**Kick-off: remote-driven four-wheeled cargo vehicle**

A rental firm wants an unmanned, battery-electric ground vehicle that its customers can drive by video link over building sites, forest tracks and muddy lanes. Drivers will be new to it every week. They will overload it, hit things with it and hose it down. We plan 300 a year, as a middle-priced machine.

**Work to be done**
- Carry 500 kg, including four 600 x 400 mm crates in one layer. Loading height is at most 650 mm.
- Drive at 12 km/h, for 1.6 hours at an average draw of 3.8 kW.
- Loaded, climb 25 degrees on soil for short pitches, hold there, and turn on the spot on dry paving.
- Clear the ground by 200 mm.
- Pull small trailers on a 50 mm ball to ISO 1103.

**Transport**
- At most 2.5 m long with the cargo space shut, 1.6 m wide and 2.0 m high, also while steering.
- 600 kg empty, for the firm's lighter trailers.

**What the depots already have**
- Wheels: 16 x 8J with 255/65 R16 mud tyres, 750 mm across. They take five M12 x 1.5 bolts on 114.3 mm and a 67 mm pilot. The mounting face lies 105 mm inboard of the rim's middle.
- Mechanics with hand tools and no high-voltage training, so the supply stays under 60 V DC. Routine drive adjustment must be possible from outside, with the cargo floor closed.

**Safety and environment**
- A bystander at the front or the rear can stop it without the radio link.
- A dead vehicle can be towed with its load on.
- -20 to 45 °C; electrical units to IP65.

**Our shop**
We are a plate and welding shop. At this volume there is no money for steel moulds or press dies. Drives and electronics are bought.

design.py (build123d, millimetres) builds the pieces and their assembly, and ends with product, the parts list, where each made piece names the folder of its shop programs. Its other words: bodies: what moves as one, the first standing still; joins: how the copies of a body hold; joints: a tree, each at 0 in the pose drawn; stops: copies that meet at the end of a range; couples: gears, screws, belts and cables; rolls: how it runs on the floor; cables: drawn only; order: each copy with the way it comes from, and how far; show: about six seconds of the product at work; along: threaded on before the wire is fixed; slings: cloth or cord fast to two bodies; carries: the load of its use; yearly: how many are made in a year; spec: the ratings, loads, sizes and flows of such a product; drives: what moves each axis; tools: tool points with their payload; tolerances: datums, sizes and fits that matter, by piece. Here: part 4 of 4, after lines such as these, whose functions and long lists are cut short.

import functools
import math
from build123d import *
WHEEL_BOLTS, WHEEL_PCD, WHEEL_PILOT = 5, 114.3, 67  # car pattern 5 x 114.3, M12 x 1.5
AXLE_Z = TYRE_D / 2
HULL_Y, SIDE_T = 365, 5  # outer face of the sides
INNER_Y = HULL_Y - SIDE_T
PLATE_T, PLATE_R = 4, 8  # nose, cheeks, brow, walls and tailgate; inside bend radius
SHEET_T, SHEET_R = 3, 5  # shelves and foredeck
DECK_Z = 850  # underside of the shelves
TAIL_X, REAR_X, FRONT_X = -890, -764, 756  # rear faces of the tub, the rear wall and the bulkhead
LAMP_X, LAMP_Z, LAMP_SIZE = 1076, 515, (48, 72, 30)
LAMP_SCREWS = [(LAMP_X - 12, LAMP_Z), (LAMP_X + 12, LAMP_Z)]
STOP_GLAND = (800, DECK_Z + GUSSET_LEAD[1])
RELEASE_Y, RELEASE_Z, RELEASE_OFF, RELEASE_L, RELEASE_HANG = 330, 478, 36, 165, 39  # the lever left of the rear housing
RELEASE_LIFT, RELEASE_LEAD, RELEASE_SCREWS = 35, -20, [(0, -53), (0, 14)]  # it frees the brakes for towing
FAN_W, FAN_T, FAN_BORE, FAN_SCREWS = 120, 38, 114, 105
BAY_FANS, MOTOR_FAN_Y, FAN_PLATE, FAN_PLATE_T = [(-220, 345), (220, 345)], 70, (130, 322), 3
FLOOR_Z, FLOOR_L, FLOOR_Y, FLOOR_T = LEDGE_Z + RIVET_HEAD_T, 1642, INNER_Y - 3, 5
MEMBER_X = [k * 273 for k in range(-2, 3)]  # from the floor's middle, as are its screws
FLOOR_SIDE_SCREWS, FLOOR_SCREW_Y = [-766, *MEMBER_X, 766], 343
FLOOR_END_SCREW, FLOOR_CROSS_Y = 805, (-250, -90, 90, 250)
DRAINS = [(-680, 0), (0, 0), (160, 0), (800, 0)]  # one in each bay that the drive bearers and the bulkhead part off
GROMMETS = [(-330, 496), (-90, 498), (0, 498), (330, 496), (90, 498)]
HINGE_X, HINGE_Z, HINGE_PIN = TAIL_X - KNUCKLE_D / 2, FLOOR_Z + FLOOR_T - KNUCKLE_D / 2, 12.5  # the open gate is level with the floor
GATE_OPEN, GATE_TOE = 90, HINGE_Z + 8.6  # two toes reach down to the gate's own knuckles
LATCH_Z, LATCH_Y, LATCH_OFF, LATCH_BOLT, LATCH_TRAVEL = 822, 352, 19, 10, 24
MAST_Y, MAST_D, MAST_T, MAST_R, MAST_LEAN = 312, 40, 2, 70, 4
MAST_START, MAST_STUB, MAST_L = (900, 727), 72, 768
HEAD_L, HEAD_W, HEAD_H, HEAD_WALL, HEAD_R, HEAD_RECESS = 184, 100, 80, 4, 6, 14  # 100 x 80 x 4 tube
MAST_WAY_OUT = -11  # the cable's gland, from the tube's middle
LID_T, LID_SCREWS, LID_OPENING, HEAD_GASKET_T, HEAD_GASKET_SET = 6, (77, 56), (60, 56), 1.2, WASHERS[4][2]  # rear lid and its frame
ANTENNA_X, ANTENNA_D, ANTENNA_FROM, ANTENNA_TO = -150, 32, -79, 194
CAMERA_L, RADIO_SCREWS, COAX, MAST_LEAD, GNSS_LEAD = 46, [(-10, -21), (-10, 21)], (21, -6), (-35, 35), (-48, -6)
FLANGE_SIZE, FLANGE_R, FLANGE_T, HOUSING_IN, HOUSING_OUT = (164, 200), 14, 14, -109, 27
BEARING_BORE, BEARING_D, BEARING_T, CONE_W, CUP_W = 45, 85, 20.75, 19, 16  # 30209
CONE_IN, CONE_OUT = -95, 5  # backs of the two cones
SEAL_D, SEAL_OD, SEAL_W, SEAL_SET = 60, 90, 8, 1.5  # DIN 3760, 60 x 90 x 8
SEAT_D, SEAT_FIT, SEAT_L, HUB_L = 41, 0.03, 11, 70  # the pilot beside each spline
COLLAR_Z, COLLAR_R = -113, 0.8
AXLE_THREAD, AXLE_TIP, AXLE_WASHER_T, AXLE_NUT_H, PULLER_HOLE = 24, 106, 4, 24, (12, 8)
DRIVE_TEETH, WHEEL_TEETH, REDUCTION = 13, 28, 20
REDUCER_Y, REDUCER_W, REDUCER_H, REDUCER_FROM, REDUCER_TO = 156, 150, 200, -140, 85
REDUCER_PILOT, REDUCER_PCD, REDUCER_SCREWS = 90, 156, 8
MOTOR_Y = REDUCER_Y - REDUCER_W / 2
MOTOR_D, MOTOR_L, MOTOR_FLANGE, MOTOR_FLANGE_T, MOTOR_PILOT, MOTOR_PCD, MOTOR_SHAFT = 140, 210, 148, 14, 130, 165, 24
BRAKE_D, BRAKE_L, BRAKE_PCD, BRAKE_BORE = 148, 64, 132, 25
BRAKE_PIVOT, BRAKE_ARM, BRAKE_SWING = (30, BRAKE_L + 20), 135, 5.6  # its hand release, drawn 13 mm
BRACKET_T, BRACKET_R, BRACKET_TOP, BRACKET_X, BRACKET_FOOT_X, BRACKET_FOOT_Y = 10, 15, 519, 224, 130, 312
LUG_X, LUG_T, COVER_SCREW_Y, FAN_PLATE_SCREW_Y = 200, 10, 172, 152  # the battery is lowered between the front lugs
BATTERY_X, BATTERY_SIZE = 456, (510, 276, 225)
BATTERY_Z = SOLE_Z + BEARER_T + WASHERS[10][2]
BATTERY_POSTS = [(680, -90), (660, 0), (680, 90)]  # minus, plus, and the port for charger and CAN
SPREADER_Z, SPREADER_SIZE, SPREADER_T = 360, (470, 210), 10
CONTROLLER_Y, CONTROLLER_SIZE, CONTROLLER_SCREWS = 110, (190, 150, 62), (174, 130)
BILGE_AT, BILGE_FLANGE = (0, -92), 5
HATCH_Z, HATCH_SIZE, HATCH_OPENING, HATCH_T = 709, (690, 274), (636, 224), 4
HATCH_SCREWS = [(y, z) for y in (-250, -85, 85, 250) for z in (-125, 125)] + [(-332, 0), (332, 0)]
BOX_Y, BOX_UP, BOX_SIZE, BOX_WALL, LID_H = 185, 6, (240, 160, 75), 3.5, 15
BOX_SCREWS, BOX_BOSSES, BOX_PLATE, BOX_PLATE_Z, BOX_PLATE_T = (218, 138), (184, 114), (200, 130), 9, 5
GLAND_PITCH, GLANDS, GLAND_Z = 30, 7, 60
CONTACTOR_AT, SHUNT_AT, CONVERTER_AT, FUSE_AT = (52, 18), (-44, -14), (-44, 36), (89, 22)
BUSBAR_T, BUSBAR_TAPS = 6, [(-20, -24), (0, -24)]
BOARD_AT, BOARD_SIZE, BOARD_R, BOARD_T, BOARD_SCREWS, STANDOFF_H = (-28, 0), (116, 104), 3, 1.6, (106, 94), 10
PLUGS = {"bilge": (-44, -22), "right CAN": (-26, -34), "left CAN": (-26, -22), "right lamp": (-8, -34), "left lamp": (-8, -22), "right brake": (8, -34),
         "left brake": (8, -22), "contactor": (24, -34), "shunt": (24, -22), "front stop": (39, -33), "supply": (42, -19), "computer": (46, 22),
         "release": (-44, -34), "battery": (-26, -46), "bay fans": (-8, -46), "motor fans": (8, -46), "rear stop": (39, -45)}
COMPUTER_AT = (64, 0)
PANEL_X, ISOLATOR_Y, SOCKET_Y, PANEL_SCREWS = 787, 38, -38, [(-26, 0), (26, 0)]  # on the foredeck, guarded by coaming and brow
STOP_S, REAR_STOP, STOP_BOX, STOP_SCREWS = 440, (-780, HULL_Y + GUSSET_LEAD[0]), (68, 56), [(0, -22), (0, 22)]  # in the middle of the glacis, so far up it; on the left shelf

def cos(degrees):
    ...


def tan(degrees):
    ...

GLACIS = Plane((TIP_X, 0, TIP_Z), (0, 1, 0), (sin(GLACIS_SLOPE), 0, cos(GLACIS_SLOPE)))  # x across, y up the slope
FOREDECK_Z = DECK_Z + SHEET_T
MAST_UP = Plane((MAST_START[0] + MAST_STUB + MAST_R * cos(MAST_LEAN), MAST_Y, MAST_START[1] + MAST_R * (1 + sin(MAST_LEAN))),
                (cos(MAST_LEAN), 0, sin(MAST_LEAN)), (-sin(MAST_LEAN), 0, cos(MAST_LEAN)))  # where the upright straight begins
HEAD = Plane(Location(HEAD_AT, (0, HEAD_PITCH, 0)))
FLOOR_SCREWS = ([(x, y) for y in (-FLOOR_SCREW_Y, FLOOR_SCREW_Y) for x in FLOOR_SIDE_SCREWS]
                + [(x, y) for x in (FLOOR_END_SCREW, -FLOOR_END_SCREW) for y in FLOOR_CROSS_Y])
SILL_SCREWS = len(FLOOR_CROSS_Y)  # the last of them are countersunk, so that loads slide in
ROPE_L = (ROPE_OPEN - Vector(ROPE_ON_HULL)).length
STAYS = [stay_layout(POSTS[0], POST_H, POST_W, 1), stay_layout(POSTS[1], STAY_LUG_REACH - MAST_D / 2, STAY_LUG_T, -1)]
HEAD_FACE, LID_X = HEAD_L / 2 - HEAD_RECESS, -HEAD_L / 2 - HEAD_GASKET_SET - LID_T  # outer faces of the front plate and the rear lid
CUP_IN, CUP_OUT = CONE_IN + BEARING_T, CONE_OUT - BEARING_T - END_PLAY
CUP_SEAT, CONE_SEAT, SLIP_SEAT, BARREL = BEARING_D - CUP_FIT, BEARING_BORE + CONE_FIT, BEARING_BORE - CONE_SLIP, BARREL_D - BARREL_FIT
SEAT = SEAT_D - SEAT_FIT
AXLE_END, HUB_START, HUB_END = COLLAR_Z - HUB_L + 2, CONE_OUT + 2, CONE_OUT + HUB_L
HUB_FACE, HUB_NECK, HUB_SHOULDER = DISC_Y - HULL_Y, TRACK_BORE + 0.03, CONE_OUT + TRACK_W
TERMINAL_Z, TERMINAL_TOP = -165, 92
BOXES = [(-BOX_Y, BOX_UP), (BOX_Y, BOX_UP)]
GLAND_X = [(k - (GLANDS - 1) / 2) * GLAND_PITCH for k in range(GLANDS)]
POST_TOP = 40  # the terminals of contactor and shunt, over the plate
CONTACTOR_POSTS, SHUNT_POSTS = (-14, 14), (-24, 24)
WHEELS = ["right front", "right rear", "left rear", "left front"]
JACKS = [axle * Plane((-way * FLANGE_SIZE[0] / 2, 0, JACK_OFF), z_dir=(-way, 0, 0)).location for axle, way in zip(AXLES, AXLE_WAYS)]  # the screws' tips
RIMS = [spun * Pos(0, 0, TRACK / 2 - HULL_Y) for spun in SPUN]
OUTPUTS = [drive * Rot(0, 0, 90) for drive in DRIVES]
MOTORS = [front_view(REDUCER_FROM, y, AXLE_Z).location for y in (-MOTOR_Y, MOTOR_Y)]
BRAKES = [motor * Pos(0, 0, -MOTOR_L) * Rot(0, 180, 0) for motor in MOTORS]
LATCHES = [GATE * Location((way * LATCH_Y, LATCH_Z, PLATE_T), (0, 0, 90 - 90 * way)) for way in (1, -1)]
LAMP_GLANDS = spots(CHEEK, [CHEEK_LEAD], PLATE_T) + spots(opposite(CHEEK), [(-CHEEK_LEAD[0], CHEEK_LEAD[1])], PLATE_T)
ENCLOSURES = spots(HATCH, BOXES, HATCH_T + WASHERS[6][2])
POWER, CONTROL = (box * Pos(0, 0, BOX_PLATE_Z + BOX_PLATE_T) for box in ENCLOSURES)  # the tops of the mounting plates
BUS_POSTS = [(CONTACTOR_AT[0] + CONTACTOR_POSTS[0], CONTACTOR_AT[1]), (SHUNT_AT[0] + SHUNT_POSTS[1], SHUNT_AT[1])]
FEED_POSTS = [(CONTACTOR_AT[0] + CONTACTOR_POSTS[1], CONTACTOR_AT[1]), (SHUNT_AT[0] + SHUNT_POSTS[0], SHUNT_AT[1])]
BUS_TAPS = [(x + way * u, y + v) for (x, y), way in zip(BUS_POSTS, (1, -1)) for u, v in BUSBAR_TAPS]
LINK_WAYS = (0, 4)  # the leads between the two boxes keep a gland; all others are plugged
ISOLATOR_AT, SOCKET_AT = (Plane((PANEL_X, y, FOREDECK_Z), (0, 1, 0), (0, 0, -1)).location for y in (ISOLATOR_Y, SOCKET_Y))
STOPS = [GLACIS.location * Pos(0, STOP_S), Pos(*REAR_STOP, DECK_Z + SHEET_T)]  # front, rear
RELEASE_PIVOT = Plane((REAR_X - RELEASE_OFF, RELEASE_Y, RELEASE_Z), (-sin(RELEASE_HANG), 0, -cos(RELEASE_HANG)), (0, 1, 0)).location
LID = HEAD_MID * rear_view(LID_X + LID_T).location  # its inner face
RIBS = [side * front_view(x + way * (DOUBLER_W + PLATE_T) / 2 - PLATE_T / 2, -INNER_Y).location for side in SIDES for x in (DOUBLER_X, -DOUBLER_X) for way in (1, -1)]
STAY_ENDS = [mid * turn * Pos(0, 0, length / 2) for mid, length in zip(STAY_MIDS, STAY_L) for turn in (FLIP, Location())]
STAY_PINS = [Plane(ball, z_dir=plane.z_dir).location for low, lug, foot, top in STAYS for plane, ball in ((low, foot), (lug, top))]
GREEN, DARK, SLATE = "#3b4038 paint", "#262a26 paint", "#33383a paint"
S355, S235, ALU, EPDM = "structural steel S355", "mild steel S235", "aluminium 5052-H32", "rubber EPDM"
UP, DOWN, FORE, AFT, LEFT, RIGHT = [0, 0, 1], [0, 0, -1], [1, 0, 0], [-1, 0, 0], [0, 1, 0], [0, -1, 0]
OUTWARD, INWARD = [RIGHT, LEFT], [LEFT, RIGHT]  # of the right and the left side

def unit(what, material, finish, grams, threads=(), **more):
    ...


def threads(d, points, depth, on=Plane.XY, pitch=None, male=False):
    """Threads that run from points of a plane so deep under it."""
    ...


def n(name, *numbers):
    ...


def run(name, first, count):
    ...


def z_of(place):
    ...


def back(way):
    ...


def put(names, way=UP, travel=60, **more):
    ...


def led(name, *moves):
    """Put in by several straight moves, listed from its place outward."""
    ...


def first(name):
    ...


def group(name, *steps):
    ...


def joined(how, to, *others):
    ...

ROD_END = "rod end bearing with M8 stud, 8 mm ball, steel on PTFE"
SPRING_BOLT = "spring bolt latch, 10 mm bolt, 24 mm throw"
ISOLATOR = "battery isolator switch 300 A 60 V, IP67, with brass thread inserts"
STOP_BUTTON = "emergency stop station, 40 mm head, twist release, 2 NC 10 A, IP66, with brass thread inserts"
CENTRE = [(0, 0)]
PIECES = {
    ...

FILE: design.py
    "Contactor": unit("sealed DC contactor 300 A, 24 V coil, with precharge", "PBT-GF30", "black plastic", 430,
                      threads(8, [(x, 0) for x in CONTACTOR_POSTS], 14, Plane.XY.offset(POST_TOP))),
    "Shunt": unit("current shunt 300 A 75 mV on its base", "brass", "brass", 220, threads(8, [(x, 0) for x in SHUNT_POSTS], 14, Plane.XY.offset(POST_TOP))),
    "Converter": unit("potted DC-DC converter 48 V to 24 V, 300 W, 96%, short-circuit proof", "aluminium", "aluminium", 280),
    "Fuse holder": unit("covered fuse holder with a 10 A 80 V blade fuse", "PA6", "black plastic", 12),
    "Computer": unit("embedded computer 24 V 15 W with inertial sensor", "aluminium", "black paint", 280),
    "Standoff": unit("male-female hexagon standoff M3 x 10 + 6", "brass", "brass", 2,
                     threads(3, CENTRE, 6, male=True) + threads(3, CENTRE, 7, Plane.XY.offset(STANDOFF_H))),
    "Isolator": unit(ISOLATOR, "PA6-GF30", "black plastic", 260, threads(6, PANEL_SCREWS, 10, Plane.XY.offset(10))),
    "Isolator knob": unit(ISOLATOR, "PA6-GF30", "red plastic", 15),
    "Charge socket": unit("charge socket, 2 pole and pilot, 60 V 50 A, IP67, with brass thread inserts", "PA6-GF30", "black plastic", 120,
                          threads(6, PANEL_SCREWS, 10, Plane.XY.offset(10))),
    "Socket cap": unit("push-on rubber cap for a 30 mm socket", EPDM, "black rubber", 8),
    "Stop button body": unit(STOP_BUTTON, "PC", "yellow plastic", 170, threads(6, STOP_SCREWS, 12, Plane.XY.offset(12))),
    "Stop button head": unit(STOP_BUTTON, "PA6", "red plastic", 14),
    "Vent": unit("membrane vent M12 x 1.5, IP68", "PA6", "black plastic", 3, threads(12, CENTRE, 7, pitch=1.5, male=True)),
    "Drain plug": unit("screw plug DIN908 M16x1.5 with captive seal", "steel", "zinc steel", 25, threads(16, CENTRE, 12, pitch=1.5, male=True)),
    "Side plug": unit("screw plug DIN908 M12x1.5 with captive seal", "steel", "zinc steel", 15, threads(12, CENTRE, 12, pitch=1.5, male=True)),
    "Tube bush": unit("ribbed cable bush for 40 x 2 tube", "LDPE", "black plastic", 7),
    "Grommet": unit("rubber grommet for a 40 mm hole, 40 x 32, 4 mm panel", EPDM, "black rubber", 8),
    "Small grommet": unit("rubber grommet for a 25 mm hole, 25 x 18, 4 mm panel", EPDM, "black rubber", 4),
    "Gate rope": unit(f"stainless wire rope sling 5 mm, 7 x 19, 13 kN, with two swaged eyes, {ROPE_L:.0f} long", "wire rope", "stainless steel", 95),
    "Rope pin": unit("shoulder screw ISO 7379 10 x 16, M8, class 12.9", "steel", "black zinc flake", 24, threads(8, CENTRE, 13, male=True)),
    "Lamp": unit("sealed LED driving lamp 24 V 6 W, IP67", "aluminium", "black paint", 180, threads(6, [(x - LAMP_X, 0) for x, _ in LAMP_SCREWS], 12)),
    "Tow ball": unit("swan-neck tow ball 50 mm, ISO 1103, two-bolt flange", "steel", DARK, 1700),
    "Spring bolt body": unit(SPRING_BOLT, "steel", "zinc steel", 130),
    "Spring bolt": unit(SPRING_BOLT, "steel", "zinc steel", 105),
    "Rod end": unit(ROD_END, "steel", "zinc steel", 22, threads(8, CENTRE, 25, Plane.XY.offset(-17), male=True)),
    "Rod end ball": unit(ROD_END, "bearing steel", "chrome", 10),
    "Eye bolt": unit("eye bolt DIN444 B M8 x 42, class 8.8", "steel", "zinc steel", 27, threads(8, CENTRE, 30, Plane.YZ.offset(-12), male=True)),
    "Spring pin": unit("slotted spring pin ISO 8752 4 x 22, heavy duty", "spring steel", "blackened steel", 1.4),
    "Rivet nut": unit("closed-end blind rivet nut M6, flat head with sealing ring, sheet 3-5.5", "steel", "zinc steel", 6, threads(6, CENTRE, 11, Plane.XY.offset(-7))),
    "Nose nut": unit("square weld nut DIN928 M8", "steel", GREEN, 7, threads(8, CENTRE, 6.5, Plane.XY.offset(6.5))),
    "Spreader nut": unit("square weld nut DIN928 M6", "steel", GREEN, 2.8, threads(6, CENTRE, 5, Plane.XY.offset(5))),
    "Camera nut": unit("hex lock nut M22x1, 26 across flats, 2.5 high", "brass", "nickel", 4.7, threads(22, CENTRE, 2.5, Plane.XY.offset(2.5), 1)),
    "Floor screw with thread lock": unit("flanged button head screw M6 x 20, class 10.9", "steel", "black zinc flake", 6, threads(6, CENTRE, 20, male=True)),
    "Antenna": unit("combined radio and GNSS antenna in a 32 mm glass-fibre radome, two leads", "glass fibre", "#c4c3b8 plastic", 180),
    "Saddle clamp": unit("two-hole saddle clamp for 32 mm tube", "stainless steel 304", "stainless steel", 22),
    "Camera": unit("sealed low-light barrel camera 24 V 3 W, M22 x 1, IP67", "aluminium", "aluminium", 70, threads(22, CENTRE, CAMERA_L, pitch=1, male=True)),
    "Radio": unit("data and video radio with GNSS receiver, 24 V 6 W, two antenna sockets", "aluminium", "aluminium", 70),
    **{name: {"bought": size, "material": "steel", "finish": "black zinc flake"} for size, names in {
        "ISO4762 M3x6": ["Board screw with thread lock"], "ISO4762 M4x8": ["Radio screw with thread lock"], "ISO4762 M4x10": ["Plate screw with thread lock"],
        "ISO4762 M4x45": ["Fan screw with thread lock"], "ISO4762 M10x40": ["Jack screw with thread lock"], "ISO10642 M6x20": ["Sill screw with thread lock"],
        "ISO4762 M6x16": ["Controller screw with thread lock"], "ISO4762 M6x20": ["Spreader screw with thread lock"], "ISO4762 M6x25": ["Lid screw"],
        "ISO4762 M6x80": ["Brake screw with thread lock"], "ISO4762 M8x12": ["Feed screw"], "ISO4762 M8x16": ["Post screw"],
        "ISO4762 M10x20": ["Battery screw with thread lock"], "ISO4762 M10x30": ["Motor screw with thread lock"],
        "ISO4762 M12x25": ["Bracket screw with thread lock"], "ISO4762 M12x35": ["Housing screw with thread lock"],
        "ISO7380 M4x6": ["Visor screw with thread lock"], "ISO7380 M4x10": ["Antenna screw with thread lock", "Louvre screw with nylon patch"],
        "ISO7380 M4x12": ["Head screw with thread lock"],
        "ISO7380 M5x12": ["Wedge screw with thread lock"], "ISO7380 M6x8": ["Busbar screw"], "ISO7380 M6x10": ["Cover screw with thread lock"],
        "ISO7380 M6x12": ["Lamp screw with thread lock", "Sensor screw with thread lock", "Panel screw with thread lock", "Stop screw with nylon patch",
                          "Release screw with thread lock", "Fan plate screw with thread lock"],
        "ISO7380 M6x16": ["Box screw with thread lock", "Latch screw"], "ISO7380 M6x20": ["Hatch screw with thread lock"],
        "ISO7380 M8x20": ["Foot screw with thread lock", "Brow screw with thread lock"],
        "ISO4017 M8x35": ["Stay bolt"], "ISO4017 M10x25": ["Reducer bolt with thread lock"],
        "ISO4017 M12x30": ["End bolt with thread lock"], "ISO4017 M16x35": ["Tow ball screw with thread lock"],
        "ISO7089 M4": ["Head washer"], "ISO7089 M6": ["Box washer", "Fan plate washer"], "ISO7089 M8": ["Foot washer"], "ISO7089 M10": ["Battery washer"],
        "ISO7089 M12": ["Bracket washer", "Housing washer"], "ISO4032 M8": ["Rope nut with thread lock"],
        "ISO4035 M8": ["Jam nut", "Eye bolt nut"], "ISO7040 M6": ["Latch nut"], "ISO7040 M8": ["Stay nut", "Brow nut"]}.items() for name in names},
}
PIECES["Axle"]["threads"] = threads(AXLE_THREAD, CENTRE, AXLE_TIP - HUB_END, Plane.XY.offset(AXLE_TIP), 1.5, True)

# the bearing seats are drawn near the middle of m6, g6 and P7; the shims set the end play
TOLERANCES = {
    "Axle": {"general": "ISO 2768-mK", "datums": [[CONE_SEAT / 2 + 3, 0, CONE_IN], [CONE_SEAT / 2, 0, CONE_IN + CONE_W / 2]],
             "features": [{"at": [d / 2, 0, z], "size": "js6", "ra": 0.4} for d, z in (
                 (CONE_SEAT, CONE_IN + CONE_W / 2), (SLIP_SEAT, CONE_OUT - CONE_W / 2), (SEAT, HUB_START + SEAT_L / 2), (SEAT, COLLAR_Z - SEAT_L / 2))]
             + [{"at": [SEAL_D / 2, 0, (COLLAR_Z + CONE_IN) / 2], "size": "h9", "ra": 0.4}]},
    "Axle housing": {"general": "ISO 2768-mK", "datums": [[BARREL / 2 + 5, 0, 0], [BARREL / 2, 0, -SIDE_T]],
                     "features": [{"at": [CUP_SEAT / 2, 0, z], "size": "JS7", "position": 0.05, "ra": 1.6} for z in (CUP_IN - CUP_W / 2, CUP_OUT + CUP_W / 2)]
                     + [{"at": [SEAL_OD / 2, 0, z], "size": "H8"} for z in (HOUSING_IN + SEAL_W, HOUSING_OUT - SEAL_W)]
                     + [{"at": [BARREL / 2, 0, -SIDE_T], "size": "js9"}]},
    "Hub": {"general": "ISO 2768-mK", "datums": [[0, WHEEL_PCD / 2, HUB_FACE], [0, SEAT_D / 2, HUB_START + SEAT_L / 2]],
            "features": [{"at": [0, SEAT_D / 2, HUB_START + SEAT_L / 2], "size": "H7"}, {"at": [0, HUB_NECK / 2, HUB_START + SEAT_L], "size": "js7"}]},
}

# ---------------------------------------------------------------- what moves
BODIES = {"hull": [], "isolator knob": ["Isolator knob-1"], "release lever": ["Release lever-1"],
          "tailgate": ["Tailgate-1", *n("Knuckle", 4, 5), *n("Gate lug", 1, 2), *n("Rope pin", 1, 2), *n("Rope nut with thread lock", 1, 2),
                       *n("Spring bolt body", 1, 2), *run("Latch screw", 1, 4), *run("Latch nut", 1, 4)]}
JOINTS = [
    {"name": "tailgate", "type": "hinge", "on": "hull", "moves": "tailgate", "at": [HINGE_X, 0, HINGE_Z], "axis": RIGHT, "range": [0, GATE_OPEN],
     "after": {"right bolt": LATCH_TRAVEL, "left bolt": LATCH_TRAVEL}, "holds_by": ["Spring bolt-1", "Keeper-1"]},
    {"name": "isolator", "type": "hinge", "on": "hull", "moves": "isolator knob", "at": list(ISOLATOR_AT.position), "axis": DOWN, "range": [0, 90],
     "holds_by": ["Isolator knob-1", "Isolator-1"]},
    {"name": "brake release", "type": "hinge", "on": "hull", "moves": "release lever", "at": list(RELEASE_PIVOT.position), "axis": LEFT, "range": [0, RELEASE_LIFT],
     "holds_by": ["Release lever-1", "Release body-1"]},
]
for k, name in enumerate(("front stop", "rear stop"), 1):
    BODIES[name] = [f"Stop button head-{k}"]
    JOINTS += [{"name": name, "type": "slide", "on": "hull", "moves": name, "at": list(STOPS[k - 1].position), "axis": back(z_of(STOPS[k - 1])), "range": [0, 5],
                "holds_by": [f"Stop button head-{k}", f"Stop button body-{k}"]}]
COUPLES, DRIVEN = [], []
for k, name in enumerate(WHEELS, 1):
    BODIES[f"{name} wheel"] = [f"{piece}-{k}" for piece in ("Tyre", "Rim", "Hub", "Seal ring", "Axle", "Bearing spacer", "Bearing shim", "Axle washer", "Axle nut",
                                                            "Wheel sprocket", "End plate", "End bolt with thread lock")]
    BODIES[f"{name} wheel"] += run("Wheel bolt", 5 * k - 4, 5) + run("Bearing cone", 2 * k - 1, 2)
    # the whole unit also slides by AXLE_TRAVEL, and is then clamped by its six screws: that setting is no joint here
    JOINTS += [{"name": f"{name} wheel", "type": "hinge", "on": "hull", "moves": f"{name} wheel", "at": list(RIMS[k - 1].position), "axis": LEFT}]
for k, (name, front, rear) in enumerate((("right", 1, 2), ("left", 4, 3)), 1):
    BODIES[f"{name} output"] = [f"Reducer output-{k}", f"Twin sprocket-{k}", f"End plate-{4 + k}", f"End bolt with thread lock-{4 + k}"]
    BODIES[f"{name} rotor"] = [f"{piece}-{k}" for piece in ("Motor rotor", "Motor key", "Reducer input", "Brake key", "Brake disc")]
    BODIES[f"{name} bolt"], BODIES[f"{name} brake lever"] = [f"Spring bolt-{k}"], [f"Brake lever-{k}"]
    JOINTS += [{"name": f"{name} output", "type": "hinge", "on": "hull", "moves": f"{name} output", "at": list(OUTPUTS[k - 1].position), "axis": LEFT},
               {"name": f"{name} rotor", "type": "hinge", "on": "hull", "moves": f"{name} rotor", "at": list(MOTORS[k - 1].position), "axis": FORE},
               {"name": f"{name} brake lever", "type": "hinge", "on": "hull", "moves": f"{name} brake lever", "at": list((BRAKES[k - 1] * Pos(0, *BRAKE_PIVOT)).position),
                "axis": RIGHT, "range": [0, BRAKE_SWING], "holds_by": [f"Brake lever-{k}", f"Brake body-{k}"]},
               # the bolt is drawn back by hand; its spring, which shoots it, is part of the body
               {"name": f"{name} bolt", "type": "slide", "on": "tailgate", "moves": f"{name} bolt", "at": list((LATCHES[k - 1] * Pos(0, 0, LATCH_OFF)).position),
                "axis": INWARD[k - 1], "range": [0, LATCH_TRAVEL], "holds_by": [f"Spring bolt-{k}", f"Spring bolt body-{k}"]}]
    twin = f"Twin sprocket-{k}"
    COUPLES += [{"follows": f"{name} output", "drive": f"{name} front wheel", "between": [twin, f"Wheel sprocket-{front}"], "belt": f"Chain-{front}"},
                {"follows": f"{name} rear wheel", "drive": f"{name} output", "between": [f"Wheel sprocket-{rear}", twin], "belt": f"Chain-{rear}"},
                {"follows": f"{name} rotor", "drive": f"{name} output", "ratio": REDUCTION * (3 - 2 * k), "between": [f"Reducer input-{k}", f"Reducer output-{k}"],
                 "unit": True},
                {"follows": f"{name} brake lever", "drive": "brake release", "ratio": BRAKE_SWING / RELEASE_LIFT, "cable": True}]
    # 13 N m at the motor, and the 39.5 to which its controller holds it, through 20 x 28/13 at 93%; 750 N m leave the reducer then
    # the motor drives both wheels of its side, which share these torques: they are listed on the front wheel
    DRIVEN += [{"joint": f"{name} front wheel", "by": [f"Motor stator-{k}", f"Motor rotor-{k}"], "rated": 520, "peak": 1580, "speed": 522, "brake": True}]

# ---------------------------------------------------------------- joins
# welds are MAG (MIG on aluminium; the nuts are projection welded), made before painting or plating; those of the skin and the ledges are unbroken
BEARERS = n("Drive bearer", 1, 2) + n("Battery bearer", 1, 2)
SIDE_NUTS, END_NUTS = len(FLOOR_SIDE_SCREWS), len(FLOOR_CROSS_Y)
JOINS = [
    *joined("weld", "Belly-1", *n("Hull side", 1, 2), "Rear wall-1", "Bulkhead-1", "Nose plate-1", *BEARERS),
    *joined("weld", "Nose plate-1", "Tow loop-1", *n("Stop guard", 1, 2), "Foot doubler-1", "Foredeck-1", "Right cheek-1", "Left cheek-1", *n("Lamp lug", 1, 2), *n("Nose web", 1, 2), "Nose nut-1"),
    *joined("weld", "Rear housing-1", "Rear wall-1", "Tow doubler-1", *n("Tow lug", 1, 2), *run("Tow web", 1, 4)),
    *joined("weld", "Tow doubler-1", *n("Tow web", 2, 4)), *joined("weld", "Rear wall-1", *run("Spreader nut", 1, 4)),
    *joined("weld", "Sill-1", "Rear wall-1", *n("Knuckle", 1, 2, 3)),
    *joined("weld", "Bulkhead-1", "Front ledge-1", "Foredeck-1"), ["Stay lug-3", "Foredeck-1", "weld"],
    *joined("weld", "Tailgate-1", *n("Knuckle", 4, 5), *n("Gate lug", 1, 2)),
    *joined("weld", "Floor panel-1", *run("Cross member", 1, len(MEMBER_X)), *n("Grip pan", 1, 2)),
    # the rivet nuts are set after painting: each folds a collar behind its sheet
    *joined("crimp", "Right ledge-1", *run("Rivet nut", 1, SIDE_NUTS)), *joined("crimp", "Left ledge-1", *run("Rivet nut", 1 + SIDE_NUTS, SIDE_NUTS)),
    *joined("crimp", "Front ledge-1", *run("Rivet nut", 1 + 2 * SIDE_NUTS, END_NUTS)), *joined("crimp", "Sill-1", *run("Rivet nut", 1 + 2 * SIDE_NUTS + END_NUTS, END_NUTS)),
    *joined("crimp", "Bulkhead-1", *run("Rivet nut", 1 + len(FLOOR_SCREWS), len(HATCH_SCREWS))),
    *joined("weld", "Mast tube-1", "Mast foot-1", "Head plate-1", *n("Stay lug", 1, 2)),
    *joined("weld", "Long stay-1", *n("Stay end", 1, 2)), *joined("weld", "Short stay-1", *n("Stay end", 3, 4)),
    *joined("weld", "Head shell-1", "Head front-1", "Head frame-1", *n("Head wedge", 1, 2)), *joined("weld", "Head lid-1", *n("Antenna saddle", 1, 2)),
    *joined("press", "Spring pin-1", "Hinge pin-1", "Knuckle-3"),
    ["Tube bush-1", "Mast tube-1", "press"], ["Socket cap-1", "Charge socket-1", "press"],
    *joined("clamp", "Antenna-1", *n("Saddle clamp", 1, 2)),
]
for k, side in enumerate(("Right", "Left"), 1):
    JOINS += joined("weld", f"Hull side-{k}", "Rear wall-1", "Bulkhead-1", "Nose plate-1", "Sill-1", f"{side} cheek-1", f"{side} shelf-1", f"{side} wing-1",
                    f"{side} ledge-1", "Foredeck-1", f"Cable tray-{k}", *run("Tension lug", 2 * k - 1, 2), *run("Axle doubler", 2 * k - 1, 2), *run("Axle rib", 4 * k - 3, 4),
                    *run("Gusset", 3 * k - 2, 3), *n("Drive bearer", 1, 2))
    JOINS += joined("weld", f"{side} ledge-1", "Sill-1", "Front ledge-1", *run("Axle rib", 4 * k - 3, 4)) + joined("weld", "Belly-1", *run("Axle rib", 4 * k - 3, 4))
    JOINS += joined("weld", f"{side} shelf-1", f"{side} wing-1", "Foredeck-1", *run("Gusset", 3 * k - 2, 3)) + [[f"Keeper-{k}", f"{side} wing-1", "weld"]]
    JOINS += joined("weld", f"Drive bracket-{k}", *run("Cover lug", 2 * k - 1, 2))
for k in range(1, 5):
    JOINS += joined("weld", f"Axle doubler-{k}", *run("Axle rib", 2 * k - 1, 2))
    JOINS += joined("press", f"Axle housing-{k}", *run("Bearing cup", 2 * k - 1, 2), *run("Shaft seal", 2 * k - 1, 2))
    JOINS += [[f"Bearing cone-{2 * k - 1}", f"Axle-{k}", "press"], [f"Seal ring-{k}", f"Hub-{k}", "press"]]


# ---------------------------------------------------------------- order of assembly
def axle_steps(k):
    out, inward = OUTWARD[k > 2], INWARD[k > 2]
    inner, outer = 2 * k - 1, 2 * k
    return [group(f"axle {k}", first(f"Axle-{k}"), put(f"Bearing cone-{inner}", out, 210), put(f"Bearing spacer-{k}", out, 190), put(f"Bearing shim-{k}", out, 130)),
            group(f"hub {k}", first(f"Hub-{k}"), put(f"Seal ring-{k}", inward, 30)),
            group(f"axle unit {k}", first(f"Axle housing-{k}"), put(f"Bearing cup-{inner}", inward), put(f"Bearing cup-{outer}", out),
                  put(f"@axle {k}", inward, 230), put(f"Bearing cone-{outer}", out, 130),  # the end play is tried here, and the shims are chosen
                  put(f"Shaft seal-{inner}", inward, 90), put(f"Shaft seal-{outer}", out, 100), put(f"Housing O-ring-{k}", inward, 200)),
            put(f"@axle unit {k}", out, 220), put(run("Housing washer", 6 * k - 5, 6), out, 10), put(run("Housing screw with thread lock", 6 * k - 5, 6), out, 40),
            put(f"Jack screw with thread lock-{k}", z_of(JACKS[k - 1]), 30), put(f"@hub {k}", out, 110), put(f"Axle washer-{k}", out, 40), put(f"Axle nut-{k}", out, 35),
            put(f"Wheel sprocket-{k}", inward, 75), put(f"End plate-{k}", inward, 10), put(f"End bolt with thread lock-{k}", inward, 35)]


def drive_steps(k):
    out, inward, pair_of = OUTWARD[k - 1], INWARD[k - 1], lambda name: run(name, 2 * k - 1, 2)
    return [group(f"bracket {k}", first(f"Drive bracket-{k}"), put(pair_of("Cover lug"))),
            group(f"motor {k}", first([f"Motor stator-{k}", f"Motor rotor-{k}"]), put([f"Motor key-{k}", f"Brake key-{k}"], LEFT, 10)),
            group(f"gear motor {k}", first([f"Reducer case-{k}", f"Reducer output-{k}", f"Reducer input-{k}"]), put(f"@motor {k}", AFT),
                  put(run("Motor screw with thread lock", 4 * k - 3, 4), AFT, 32), put([f"Brake body-{k}", f"Brake disc-{k}", f"Brake lever-{k}"], AFT),
                  put(run("Brake screw with thread lock", 3 * k - 2, 3), AFT, 85)),
            group(f"drive {k}", first(f"@bracket {k}"),
                  put(f"@gear motor {k}", inward, 100), put(run("Reducer bolt with thread lock", REDUCER_SCREWS * (k - 1) + 1, REDUCER_SCREWS), out, 30),
                  put(f"Twin sprocket-{k}", out, 75), put(f"End plate-{4 + k}", out, 10), put(f"End bolt with thread lock-{4 + k}", out, 35)),
            put(f"@drive {k}", UP, 800), put(run("Bracket washer", 4 * k - 3, 4), UP, 10), put(run("Bracket screw with thread lock", 4 * k - 3, 4), UP, 30),
            {"put": pair_of("Chain"), "in_place": "wound"}]  # laid round the sprockets, closed with its link and tensioned by the jack screw


def stay_steps(k, tube):
    ends = (2 * k - 1, 2 * k)
    return [group(f"stay tube {k}", first(tube), *[put(f"Stay end-{j}", z_of(STAY_ENDS[j - 1]), 20) for j in ends]),
            *[group(f"rod end {j}", first([f"Rod end-{j}", f"Rod end ball-{j}"]), put(f"Jam nut-{j}", back(z_of(STAY_ENDS[j - 1])), 25)) for j in ends],
            group(f"stay {k}", first(f"@stay tube {k}"), *[put(f"@rod end {j}", z_of(STAY_ENDS[j - 1]), 25) for j in ends]),
            put(f"@stay {k}", list(sum((Plane(STAY_PINS[j - 1]).z_dir for j in ends), Vector()).normalized()), 12),
            *[step for j in ends for step in (put(f"Stay bolt-{j}", z_of(STAY_PINS[j - 1]), 38), put(f"Stay nut-{j}", back(z_of(STAY_PINS[j - 1])), 20))]]


OFF_GLACIS, INTO_NOSE, HEAD_UP = z_of(GLACIS), back(z_of(GLACIS)), z_of(HEAD)
OFF_BOLT, THROUGH_HATCH = list(GLACIS.z_dir * -25), [[0, 0, -75], [-260, 0, 0], [0, 0, 400]]
HEAD_FORE, HEAD_AFT, MAST_DOWN = list(HEAD.x_dir), list(-HEAD.x_dir), back(z_of(MAST_UP))
ORDER = [
    first("Belly-1"), put(BEARERS),
    *[group(f"side {k}", first(f"Hull side-{k}"), put(run("Axle doubler", 2 * k - 1, 2), INWARD[k - 1]), put(f"Cable tray-{k}", INWARD[k - 1]),
            put(f"{side} ledge-1", INWARD[k - 1]), put(run("Axle rib", 4 * k - 3, 4), INWARD[k - 1], 90),
            put(run("Tension lug", 2 * k - 1, 2), OUTWARD[k - 1])) for k, side in enumerate(("Right", "Left"), 1)],
    put("@side 1"), put("@side 2"), group("rear wall", first("Rear wall-1"), put(run("Spreader nut", 1, 4), AFT, 10)), put("@rear wall", AFT, 150), put("Sill-1", AFT),
    group("rear housing", first("Rear housing-1"), put("Tow doubler-1", FORE, 90), put(run("Tow web", 1, 4), FORE, 90), put(n("Tow lug", 1, 2), AFT)),
    put("@rear housing", AFT, 100),
    put("Bulkhead-1", UP, 650), put("Front ledge-1", UP),
    group("nose", first("Nose plate-1"), put("Foot doubler-1", INTO_NOSE), put("Nose nut-1", INTO_NOSE, 10), put(n("Nose web", 1, 2), AFT),
          put(["Tow loop-1", *n("Stop guard", 1, 2)], OFF_GLACIS), put("Lamp lug-1", RIGHT), put("Lamp lug-2", LEFT)),
    put("@nose", FORE, 300), led("Right cheek-1", [0, -30, 0], [-200, 0, 0]), led("Left cheek-1", [0, 30, 0], [-200, 0, 0]),
    put(["Right shelf-1", "Left shelf-1"]), put(run("Gusset", 1, 3), RIGHT), put(run("Gusset", 4, 3), LEFT), put(["Right wing-1", "Left wing-1"], AFT),
    put("Foredeck-1", AFT, 30), put("Stay lug-3"), put(n("Keeper", 1, 2), AFT), put(n("Knuckle", 1, 2, 3), AFT),
    # the hull is painted here
    put(run("Rivet nut", 1, len(FLOOR_SCREWS)), UP, 22), put(run("Rivet nut", 1 + len(FLOOR_SCREWS), len(HATCH_SCREWS)), AFT, 22),
    put(run("Drain plug", 1, len(DRAINS)), DOWN, 20), put(run("Grommet", 1, len(GROMMETS) + len(RIBS)) + run("Small grommet", 1, 3), FORE, 12),
    *[step for k in (1, 2) for step in (put([f"Louvre-{k}", ("Side plug-1", "Small gland-7")[k - 1]], OUTWARD[k - 1], 15),
                                        put(run("Louvre screw with nylon patch", 4 * k - 3, 4), OUTWARD[k - 1], 15))],
    put(n("Fan", 1, 2), AFT), put(run("Fan screw with thread lock", 1, 8), AFT, 50),
    put(["Release body-1", "Release lever-1"], AFT, 20), led(n("Release screw with thread lock", 1, 2), [20, 0, 0], [0, -60, 0], [0, 0, 500]),
    *[put(f"Small gland-{k}", z_of(LAMP_GLANDS[k - 1]), 15) for k in (1, 2)],
    put(n("Lamp", 1, 2), DOWN), put(n("Lamp screw with thread lock", 1, 2), RIGHT, 20), put(n("Lamp screw with thread lock", 3, 4), LEFT, 20),
    put("Tow ball-1", AFT), put(n("Tow ball screw with thread lock", 1, 2), AFT, 40),
    put("Heat spreader-1", FORE, 20), put(run("Spreader screw with thread lock", 1, 4), FORE, 25), put([*n("Motor controller", 1, 2), "Bilge sensor-1"], FORE, 20),
    put(run("Controller screw with thread lock", 1, 8) + n("Sensor screw with thread lock", 1, 2), FORE, 20),
    *[step for k in range(1, 5) for step in axle_steps(k)],
    *drive_steps(1), *drive_steps(2),
    put(n("Battery pad", 1, 2)), put(run("Battery washer", 1, 4)), put("Battery-1", UP, 700), put(run("Battery screw with thread lock", 1, 4), UP, 25),
    put(n("Chain cover", 1, 2), UP, 100), put(run("Cover screw with thread lock", 1, 4), UP, 20),
    group("motor fans", first("Fan plate-1"), put(n("Fan", 3, 4), DOWN), put(run("Fan screw with thread lock", 9, 8), DOWN, 50)),
    put("@motor fans"), put(n("Fan plate washer", 1, 2), UP, 10), put(n("Fan plate screw with thread lock", 1, 2), UP, 20),
    # the front stop button is bedded in sealant; its screws are reached through the hatch's opening
    *[step for k, stop in enumerate(STOPS, 1) for step in (put([f"Stop button body-{k}", f"Stop button head-{k}"], z_of(stop)),
                                                           put(run("Stop screw with nylon patch", 2 * k - 1, 2), back(z_of(stop)), 15))],
    led(["Isolator-1", "Isolator knob-1"], *THROUGH_HATCH), led("Charge socket-1", *THROUGH_HATCH),
    put(run("Panel screw with thread lock", 1, 4), UP, 15), put("Socket cap-1", UP, 15),
    put("Brow-1", OFF_GLACIS), put(n("Brow screw with thread lock", 1, 2), OFF_GLACIS, 25),
    group("post", first("Eye bolt-1"), put("Eye bolt nut-1", INTO_NOSE, 30)), put("@post", OFF_GLACIS, 25),
    led("Brow nut-1", OFF_BOLT, [0, -400, 0]), led("Brow nut-2", OFF_BOLT, [0, 400, 0]),

    group("mast", first("Mast tube-1"), put("Mast foot-1", AFT, 100), put("Head plate-1", z_of(MAST_UP)),
          *[put(f"Stay lug-{k}", list(STAYS[k - 1][1].x_dir)) for k in (1, 2)], put("Tube bush-1", AFT, 20), put("Small gland-5", z_of(MAST_UP), 12)),
    put("Foot gasket-1", OFF_GLACIS), put(run("Foot washer", 1, 4), OFF_GLACIS), put("@mast", FORE, 120), put(run("Foot screw with thread lock", 1, 4), OFF_GLACIS, 25),
    *stay_steps(1, "Long stay-1"), *stay_steps(2, "Short stay-1"),
    group("head shell", first("Head shell-1"), put("Head front-1", HEAD_FORE, 30), put("Head frame-1", HEAD_AFT, 20), put(n("Head wedge", 1, 2), MAST_DOWN, 20)),
    group("head lid", first("Head lid-1"), put(n("Antenna saddle", 1, 2), HEAD_AFT), put("Small gland-4", HEAD_AFT, 12), put("Radio-1", HEAD_FORE),
          put(n("Radio screw with thread lock", 1, 2), HEAD_FORE, 40), put("Head gasket-1", HEAD_FORE), put(run("Head washer", 1, 4), HEAD_FORE)),
    group("head", first("@head shell"), led("Small gland-3", list(HEAD.z_dir * 25), [0, -30, 0], list(HEAD.x_dir * -100)),
          led("Small gland-6", list(HEAD.z_dir * 25), list(HEAD.x_dir * -100)), put("Camera-1", HEAD_FORE, 70),
          put("Camera nut-1", HEAD_AFT, 180), put("@head lid", HEAD_AFT), put(run("Head screw with thread lock", 1, 4), HEAD_AFT, 20),
          put("Visor-1", HEAD_UP), put(n("Visor screw with thread lock", 1, 2), RIGHT, 10), put(n("Visor screw with thread lock", 3, 4), LEFT, 10),
          put("Antenna-1", HEAD_AFT), put(n("Saddle clamp", 1, 2), HEAD_AFT), put(run("Antenna screw with thread lock", 1, 4), HEAD_AFT, 15)),
    put("@head", z_of(MAST_UP)), put(run("Wedge screw with thread lock", 1, 4), MAST_DOWN, 15),
    group("power box", first("Enclosure-1"), put(["Gland-1", *run("Power socket", 1, GLANDS - 1)], DOWN, 15), put("Vent-1", UP, 15),
          put("Power plate-1", FORE, 80), put(run("Plate screw with thread lock", 1, 4), FORE, 12),
          put(["Contactor-1", "Shunt-1", "Converter-1", "Fuse holder-1"], FORE, 80), put(run("Plate screw with thread lock", 5, 8), FORE, 12), put(n("Busbar", 1, 2), FORE, 30),
          put(n("Post screw", 1, 2) + n("Feed screw", 1, 2) + run("Busbar screw", 1, 4), FORE, 20), put("Enclosure lid-1", FORE), put(run("Lid screw", 1, 4), FORE, 30)),
    group("control box", first("Enclosure-2"), put(["Gland-2", *run("Signal socket", 1, GLANDS - 1)], DOWN, 15), put("Vent-2", UP, 15),
          put("Control plate-1", FORE, 80), put(run("Plate screw with thread lock", 13, 4), FORE, 12),
          put(["Computer-1", *run("Standoff", 1, 4)], FORE, 80), put(n("Plate screw with thread lock", 17, 18), FORE, 12), put("Control board-1", FORE, 60),
          put(run("Board screw with thread lock", 1, 4), FORE, 12), put("Enclosure lid-2", FORE), put(run("Lid screw", 5, 4), FORE, 30)),
    group("hatch", first("Hatch-1"), put(["Hatch gasket-1", *n("Box pad", 1, 2)], FORE), put(run("Box washer", 1, 8), FORE),
          put("@power box", FORE), put("@control box", FORE), put(run("Box screw with thread lock", 1, 8), AFT, 20),
          put(run("Power plug", 1, GLANDS - 1) + run("Signal plug", 1, GLANDS - 1), DOWN, 15)),  # the harness is plugged in while the hatch stands in the tub
    put("@hatch", AFT, 120), put(run("Hatch screw with thread lock", 1, len(HATCH_SCREWS)), AFT, 25),
    put(n("Side gasket", 1, 2)), put(n("End gasket", 1, 2)),
    group("floor", first("Floor panel-1"), put(run("Cross member", 1, len(MEMBER_X)) + n("Grip pan", 1, 2), DOWN)),
    led("@floor", [0, 0, 7], [-12, 0, 0], [0, 0, 25], [-40, 0, 0], [0, 0, 500]),
    put(run("Floor screw with thread lock", 1, len(FLOOR_SCREWS) - SILL_SCREWS) + run("Sill screw with thread lock", 1, SILL_SCREWS), UP, 25),
    group("gate", first("Tailgate-1"), put(n("Knuckle", 4, 5), DOWN), put(n("Gate lug", 1, 2), FORE, 30), put(n("Gate rope", 1, 2), FORE),
          *[step for k in (1, 2) for step in (put(f"Rope pin-{k}", OUTWARD[k - 1], 35), put(f"Rope nut with thread lock-{k}", INWARD[k - 1], 10))]),
    put("@gate", AFT, 120),
    *[step for k in (1, 2) for step in (put(f"Rope pin-{k + 2}", INWARD[k - 1], 35), put(f"Rope nut with thread lock-{k + 2}", OUTWARD[k - 1], 10))],
    put("Hinge pin-1", RIGHT, 780), put("Spring pin-1", DOWN, 20),
    put(["Spring bolt body-1", "Spring bolt-1"], LEFT, 30), put(["Spring bolt body-2", "Spring bolt-2"], RIGHT, 30),
    put(run("Latch screw", 1, 4), AFT, 20), *[led(run("Latch nut", 2 * k + 1, 2), [10, 0, 0], list(Vector(INWARD[k]) * 80), [0, 0, 300]) for k in (0, 1)],
    *[step for k in range(1, 5) for step in (put([f"Rim-{k}", f"Tyre-{k}"], OUTWARD[k > 2], 120), put(run("Wheel bolt", 5 * k - 4, 5), OUTWARD[k > 2], 30))],
]

# ---------------------------------------------------------------- cables
RED, BLACK, ORANGE, GREY = "red rubber", "black rubber", "orange rubber", "grey rubber"
CABLE_BEND = 3.5  # diameters
BOX_X, GLAND_OUT = ENCLOSURES[0].position.X + GLAND_Z, 574  # the plugs' row; the height under them at which cables turn
SLACK = 90  # the leads loop so far into the nose, and let the hatch be tipped back into the tub
BUS_TOP, GLAND_H = POST_TOP + BUSBAR_T, GLAND_Z - BOX_PLATE_Z - BOX_PLATE_T
CONTROLLER_X = REAR_X + PLATE_T + SPREADER_T
SOCKET_X, SOCKET_Z, PHASE_X, PHASE_Z = CONTROLLER_X + 36, 450, CONTROLLER_X + 78, 410  # on the controllers
TERMINAL_X, TERMINAL_H, BRAKE_END = REDUCER_FROM + TERMINAL_Z - 15, AXLE_Z + 84, REDUCER_FROM - MOTOR_L - BRAKE_L
POST_Z, STUD_Z = BATTERY_Z + BATTERY_SIZE[2], FOREDECK_Z - 62
THREE_LEADS = [(-3, -1.5), (3, -1.5), (0, 3.5)]  # side by side in one plug


def cable(d, finish, *corners, ends=("hull", "hull"), bend=CABLE_BEND):
    """Laid on the hull through the corners, each of them rounded; ends: the bodies that it starts and stops on."""
    points, r = [Vector(c) for c in corners], bend * d
    ways = [(b - a).normalized() for a, b in zip(points, points[1:])]
    through = [(points[0], ways[0])]
    for corner, a, b in zip(points[1:], ways, ways[1:]):
        half = a.get_angle(b) / 2
        if half > 0.1:
            through += [(corner - a * r * tan(half), a), (corner + (b - a).normalized() * r * (1 / cos(half) - 1), (a + b).normalized()),
                        (corner + b * r * tan(half), b)]
    through += [(points[-1], ways[-1])]
    bodies = [ends[0], *["hull"] * (len(through) - 2), ends[1]]
    return {"d": d, "finish": finish, "through": [[body, [round(v, 2) for v in at], [round(v, 4) for v in way]] for body, (at, way) in zip(bodies, through)]}


def inside(place, *points):
    return [(place * Pos(*p)).position for p in points]


def below(box, k, dx=0, dy=0, z=GLAND_OUT):
    """The corner under way k of the power box (0) or the control box (1)."""
    return Vector(BOX_X + dx, BOXES[box][0] + GLAND_X[k] + dy, z)


def above(box, k, dx=0, dy=0):
    return below(box, k, dx, dy, HATCH_Z + BOX_UP - BOX_SIZE[1] / 2 + 12)


def from_plug(name, k, dx, dy=0, z=GLAND_OUT):
    """From a plug on the board out through way k of the control box."""
    u, v = BOARD_AT[0] + PLUGS[name][0], BOARD_AT[1] + PLUGS[name][1]
    return [*inside(CONTROL, (u, v, STANDOFF_H + BOARD_T), (u, v, GLAND_H + dx), (GLAND_X[k] + dy, -62, GLAND_H + dx)), below(1, k, dx, dy, z)]


def along_tray(side, dy, dz, x, to_z):
    """Through the bulkhead and back along a tray, as far as x."""
    y, z = side * GROMMETS[3][0] + dy, GROMMETS[3][1] + dz
    return [(BOX_X + SLACK + side * dy, y, z), (-600, y, z), (x, y, to_z)]


def controller_lead(k, tap, y, dy, dz, z, finish):
    """From a busbar through way k, and down into a controller's socket at y after crossing at z."""
    tray = along_tray(-1, dy, dz, SOCKET_X, z)
    return cable(10, finish, *inside(POWER, (tap[0], tap[1] - 5, BUS_TOP)), above(0, k), below(0, k, z=584), (tray[0][0], below(0, k).Y, tray[0][2]),
                 *tray, (SOCKET_X, y, z), (SOCKET_X, y, SOCKET_Z))


def signal_lead(d, name, k, way, dy, dz, x, *end):
    """From the board along the left tray."""
    tray = along_tray(1, dy, dz, x, GROMMETS[3][1] + dz)
    return cable(d, GREY, *from_plug(name, k, *way), (tray[0][0], below(1, k).Y + 20, tray[0][2]), tray[0], tray[2], *end)


def motor_lead(d, finish, y, at_controller, at_motor):
    y0, y1 = y * CONTROLLER_Y + at_controller, y * MOTOR_Y + at_motor
    return cable(d, finish, (PHASE_X, y0, PHASE_Z), (PHASE_X + 60, y0, PHASE_Z), (BRAKE_END - 50, y1, TERMINAL_H), (TERMINAL_X, y1, TERMINAL_H))


def box_link(d, name, dx, dy, z, *end):
    """From the board across the nose and in through the power box's gland."""
    return cable(d, GREY, *from_plug(name, LINK_WAYS[1], dx, dy, z), (FRONT_X + 20, below(1, LINK_WAYS[1]).Y - 45, z), (FRONT_X + 20, below(0, 0).Y + 20, z), below(0, 0, dx, dy, z), *end)


def lamp_lead(k, name, y):
    out = inside(LAMP_GLANDS[k], (0, 0, -60), (0, 0, 58))
    return cable(5, BLACK, *from_plug(name, 2, *THREE_LEADS[k], 576 + 6 * y), (out[0].X, below(1, 2).Y, 550 + 10 * y),
                 (out[0].X, below(1, 2).Y + 60 * y, 520 - SLACK), *out, (LAMP_X - LAMP_SIZE[0] / 2, out[1].Y, LAMP_Z))


def front_stop_lead():
    """Under the rear one's lead, across the nose and up into the station on the glacis."""
    return cable(6, BLACK, *from_plug("front stop", 5, -3.2, 0, 518), (870, below(1, 5).Y, 518), *inside(STOPS[0], (0, 0, -50), (0, 0, 12)))


def rear_stop_lead():
    """Out through the hull's left side, under the shelf through its gussets, and up into the station."""
    (x, z), (x_stop, y) = STOP_GLAND, REAR_STOP
    return cable(6, BLACK, *from_plug("rear stop", 5, 3.2, 0, 540), (x, INNER_Y - 28, 540), (x, INNER_Y - 28, z), (x, y, z),
                 (x_stop, y, z), (x_stop, y, DECK_Z + SHEET_T + 12))


def release_cable(name, side):
    """Bowden cable: its sheath ends on the brake's lever, and its wire in the tab."""
    y, z, low = RELEASE_Y + 2.7 * side, RELEASE_Z + RELEASE_LEAD - 1.5, AXLE_Z + BRAKE_PIVOT[0] - BRAKE_ARM
    return cable(5, BLACK, (REAR_X - RELEASE_OFF, y, z), (-655 + 3 * side, y, z), (-655 + 3 * side, y, low), (-655 + 3 * side, side * MOTOR_Y, low),
                 (BRAKE_END + BRAKE_L - BRAKE_PIVOT[1] - 2.5, side * MOTOR_Y, low), ends=("release lever", f"{name} brake lever"), bend=10)


MINUS, PLUS, PORT = ((x, y, POST_Z + 14) for x, y in BATTERY_POSTS)
FAN_Z, BAY_FAN_X = BRACKET_TOP + LUG_T - FAN_T / 2, FRONT_X - FAN_T / 2
CABLES = [
    cable(13, RED, (PLUS[0] + 13, 0, PLUS[2]), (850, 0, PLUS[2]), (850, ISOLATOR_Y + 11, 620), (PANEL_X, ISOLATOR_Y + 11, 730), (PANEL_X, ISOLATOR_Y + 11, STUD_Z)),
    cable(13, RED, (PANEL_X, ISOLATOR_Y - 11, STUD_Z), (PANEL_X, ISOLATOR_Y - 11, 720), (BOX_X, 15, 552), below(0, 6, z=552), above(0, 6),
          *inside(POWER, (FEED_POSTS[0][0] + 5, FEED_POSTS[0][1] - 6, GLAND_H))),
    cable(13, BLACK, (MINUS[0] + 13, *MINUS[1:]), (BOX_X + SLACK + 45, *MINUS[1:]), below(0, 1, SLACK + 45, z=552), below(0, 1, z=552), above(0, 1),
          *inside(POWER, (FEED_POSTS[1][0], FEED_POSTS[1][1] - 7, GLAND_H))),
    *[cable(d, finish, (PANEL_X + dx, SOCKET_Y, FOREDECK_Z - 40), (PANEL_X + dx, SOCKET_Y, 592), (PANEL_X + dx, PORT[1], 592),
            (PANEL_X + dx, PORT[1], PORT[2] - dx), (PORT[0] + 13, PORT[1], PORT[2] - dx)) for d, finish, dx in ((7, RED, 7), (7, BLACK, -1), (4, GREY, -8))],
    controller_lead(2, BUS_TAPS[3], CONTROLLER_Y - 40, 2, 6, 516, BLACK),
    controller_lead(3, BUS_TAPS[2], -CONTROLLER_Y - 40, 2, -6, 494, BLACK),
    controller_lead(4, BUS_TAPS[0], CONTROLLER_Y, -8.5, 6, 527, RED),
    controller_lead(5, BUS_TAPS[1], -CONTROLLER_Y, -8.5, -6, 505, RED),
    *[motor_lead(10, ORANGE, y, u, u * 0.8) for y in (-1, 1) for u in (-26, 0, 26)],
    *[motor_lead(6, GREY, y, 55, 40) for y in (-1, 1)],
    signal_lead(5, "left CAN", 1, THREE_LEADS[1], 10, -7, SOCKET_X, (SOCKET_X, CONTROLLER_Y + 40, 489), (SOCKET_X, CONTROLLER_Y + 40, SOCKET_Z)),
    signal_lead(5, "right CAN", 1, THREE_LEADS[0], 3, -7, SOCKET_X + 18, (SOCKET_X + 18, 0, 489), (SOCKET_X, 40 - CONTROLLER_Y, 489), (SOCKET_X, 40 - CONTROLLER_Y, SOCKET_Z)),
    cable(4, GREY, *from_plug("battery", 1, *THREE_LEADS[2]), (BOX_X, PORT[1] + 8, 530), (BOX_X, PORT[1] + 8, PORT[2]), (PORT[0] + 10, PORT[1] + 8, PORT[2])),
    signal_lead(6, "bilge", 0, (3, 0), -4, -7, SOCKET_X + 30, (SOCKET_X + 30, 0, 489), (SOCKET_X + 30, 0, SPREADER_Z + BILGE_AT[1]),
                (SOCKET_X - 14, 0, SPREADER_Z + BILGE_AT[1])),
    signal_lead(4, "release", 0, (-3, 0), 5, 9, -690, (-720, RELEASE_Y, RELEASE_Z + RELEASE_LEAD + 3.5), (REAR_X - 10, RELEASE_Y, RELEASE_Z + RELEASE_LEAD + 3.5)),
    *[signal_lead(5, f"{side} brake", 3, THREE_LEADS[y > 0], 4 * y, 2, -650 - 6 * y, (-650 - 6 * y, 6 * y, 498), (-560, 30 * y, AXLE_Z), (BRAKE_END, 30 * y, AXLE_Z))
      for side, y in (("right", -1), ("left", 1))],
    release_cable("right", -1), release_cable("left", 1),
    signal_lead(4, "motor fans", 3, THREE_LEADS[2], -3, 9, -666, (-666, MOTOR_FAN_Y, FAN_Z), (-LUG_X - FAN_W / 2, MOTOR_FAN_Y, FAN_Z)),
    cable(4, GREY, *[(-LUG_X, way * (MOTOR_FAN_Y - FAN_W / 2), FAN_Z) for way in (1, -1)]),
    cable(4, GREY, *from_plug("bay fans", 2, *THREE_LEADS[2]), (BOX_X + 8, PORT[1] + 8, 540), (BOX_X + 8, PORT[1] + 8, PORT[2] + 8), (BAY_FAN_X, PORT[1] + 8, PORT[2] + 8),
          (BAY_FAN_X, PORT[1] + 8, BAY_FANS[1][1] + 40), (BAY_FAN_X, BAY_FANS[1][0] - FAN_W / 2, BAY_FANS[1][1] + 40)),
    cable(4, GREY, *[(BAY_FAN_X, way * (BAY_FANS[1][0] - FAN_W / 2), BAY_FANS[1][1] + 30) for way in (1, -1)]),
    front_stop_lead(), rear_stop_lead(),
    lamp_lead(0, "right lamp", -1), lamp_lead(1, "left lamp", 1),
    box_link(6, "supply", 3, 2, 578, *inside(POWER, (-88, -40, GLAND_H + 3), (-87, CONVERTER_AT[1], 56), (-40, CONVERTER_AT[1], 56), (-40, CONVERTER_AT[1], 30))),
    box_link(4, "contactor", -3, -2, 570, *inside(POWER, (-92, -40, GLAND_H - 3), (-93, 6, 34), (0, 6, 24), (CONTACTOR_AT[0] - 25, 8, 24))),
    box_link(4, "shunt", 2, -3.5, 562, *inside(POWER, (-93, -45, GLAND_H + 3), (-78, -45, 66), (SHUNT_AT[0], -45, 66), (SHUNT_AT[0], SHUNT_AT[1], 50),
                                               (*SHUNT_AT, 32))),
    cable(3, RED, *inside(POWER, (FEED_POSTS[0][0] + 6, FUSE_AT[1], POST_TOP + 2), (*FUSE_AT, POST_TOP + 2), (*FUSE_AT, 18))),
    cable(3, RED, *inside(POWER, (FUSE_AT[0], FUSE_AT[1] + 13, 14), (FUSE_AT[0], 52, 14), (CONVERTER_AT[0] + 36, 52, 14))),
    cable(3, BLACK, *inside(POWER, (BUS_POSTS[1][0], BUS_POSTS[1][1] + 7, BUS_TOP + 2), (BUS_POSTS[1][0], 24, BUS_TOP + 2), (BUS_POSTS[1][0], 24, 30))),
    cable(4, GREY, *inside(CONTROL, *[(BOARD_AT[0] + PLUGS["computer"][0], PLUGS["computer"][1], h) for h in (STANDOFF_H + BOARD_T, 52)],
                           *[(COMPUTER_AT[0] - 10, PLUGS["computer"][1], h) for h in (52, 34)])),
    cable(6, BLACK, *inside(CONTROL, (COMPUTER_AT[0] + 14, 20, 34), (COMPUTER_AT[0] + 14, 20, 66)), above(1, 6), below(1, 6),
          (MAST_START[0] - 28, MAST_Y, GLAND_OUT),
          (MAST_START[0] - 28, MAST_Y, MAST_START[1]), (MAST_START[0] + MAST_STUB + 28, MAST_Y, MAST_START[1]),
          *inside(MAST_UP.location, (0, 0, -28), (0, 0, MAST_L - 90), (0, MAST_WAY_OUT, MAST_L - 20)),
          *inside(HEAD.location, (*MAST_LEAD, -5), (*MAST_LEAD, HEAD_H / 2 + 2), (LID_X + LID_T + 30, 22, HEAD_H / 2 + 2))),
    cable(3, BLACK, *inside(HEAD.location, (HEAD_FACE - CAMERA_L, 0, HEAD_H / 2), (LID_X + LID_T + 30, 0, HEAD_H / 2))),
    cable(3, BLACK, *inside(LID, (9, COAX[1], -18), (*COAX, -18), (*COAX, LID_T + 25)),
          *inside(HEAD.location, (ANTENNA_X + 27, -COAX[0], ANTENNA_FROM + 20), (ANTENNA_X + 12, -10, ANTENNA_FROM + 20))),
    cable(3, BLACK, *inside(HEAD.location, (LID_X + LID_T + 30, GNSS_LEAD[1], 34), (*GNSS_LEAD, 34), (*GNSS_LEAD, -13), (-90, GNSS_LEAD[1], -15),
                            (ANTENNA_X + 15, GNSS_LEAD[1], ANTENNA_FROM + 40))),
]

product = {
    "name": "Four-wheeled skid-steer cargo robot (unmanned ground vehicle)",
    "yearly": 300,
    "pieces": PIECES, "bodies": BODIES, "joins": JOINS, "joints": JOINTS, "couples": COUPLES, "drives": DRIVEN, "order": ORDER,
    # Rails
    #   51.2 V, 300 A: battery, with its fuse and BMS - isolator - contactor - plus busbar; minus through the shunt. 50 mm2 leads.
    #     The drives brake into the pack: its heater keeps the cells over 5 C, it is charged to 90%, and the board holds the speed to what its BMS reports it can take.
    #   51.2 V, 50 A: charge socket - the battery's charge port, 10 mm2. It is dead until the charger's pilot is there, and the pilot bars driving.
    #   24 V, 12 A: isolator - 10 A fuse - converter - "supply" plug and 10 A fuse of the board; the board makes its own 5 V.
    #     Each branch has its own fuse there: stop loop with the coils 5 A, fans 3 A, computer 2 A, lamps 1 A, bilge sensor 0.5 A.
    # Loads and inputs
    #   each motor, 115 A rated, 345 A peak: its controller, which draws 140 A at most from the busbars by two 25 mm2 leads in the right tray; three 25 mm2 phase leads.
    #   each motor's Hall encoder and thermistor: its controller, by the grey lead. Each controller and the battery: a CAN plug and lead.
    #   each brake, 24 V 1.7 A: a low-side switch and a "brake" plug, by a lead in the left tray. Contactor coil, 0.5 A: a switch and the "contactor" plug.
    #     Each coil is quenched at 55 V by a two-way suppressor.
    #   two stop buttons, the "stop" plugs, two contacts each: the first ones in series feed the contactor's and the brakes' coils; the second ones, in series with
    #     the release lever's switch, let the coils' low-side switches close. Either channel cuts the drives and sets the brakes, and the board compares the two.
    #   four fans, 0.5 A each: a switch and the two "fans" plugs, in pairs.
    #   shunt: the "shunt" plug and a current monitor. Bilge sensor: the "bilge" plug. Lamps, 0.25 A each: a switch and the "lamp" plugs.
    #   computer, 0.6 A: the "computer" plug. Radio with its GNSS receiver, and camera, 0.4 A: the computer, by the cable in the mast; antenna: the radio, by two coaxial leads.
    # the cables' lugs with their spring washers, their small plugs and their ties are left off
    "cables": CABLES,
    "tolerances": TOLERANCES,
    "stops": [{"joint": "tailgate", "at": 0, "between": ["Tailgate-1", "Right wing-1"]}],
    "slings": [[rope, "hull", "tailgate"] for rope in n("Gate rope", 1, 2)],
    "rolls": {"along": FORE, "wheels": [[f"{name} wheel", f"Tyre-{k}"] for k, name in enumerate(WHEELS, 1)]},
    # the payload is spread over the floor, and doesn't stand on one point
    "tools": [{"on": "Floor panel-1", "at": [0, 0, FLOOR_Z + FLOOR_T], "payload_kg": 500}],
    "carries": [{"on": ["Floor panel-1"], "newtons": 4900}],
    "show": [{"move": {"roll": 1500}, "seconds": 2},
             {"move": {"right bolt": LATCH_TRAVEL, "left bolt": LATCH_TRAVEL}, "seconds": 0.4}, {"move": {"tailgate": GATE_OPEN}, "seconds": 1},
             {"move": {"tailgate": 0}, "seconds": 0.8}, {"move": {"right bolt": 0, "left bolt": 0}, "seconds": 0.3}, {"move": {"roll": 0}, "seconds": 2}],
    # IP65 holds for the boxes, the head and the sealed units; the hull, which shelters the chains, is ventilated and only splash-proof
    "spec": {"grams": 600000, "volts": 51.2, "watts": 3800, "run_hours": 1.6, "ip": 65, "use": "vehicle, outdoor", "celsius": [-20, 45]},
}
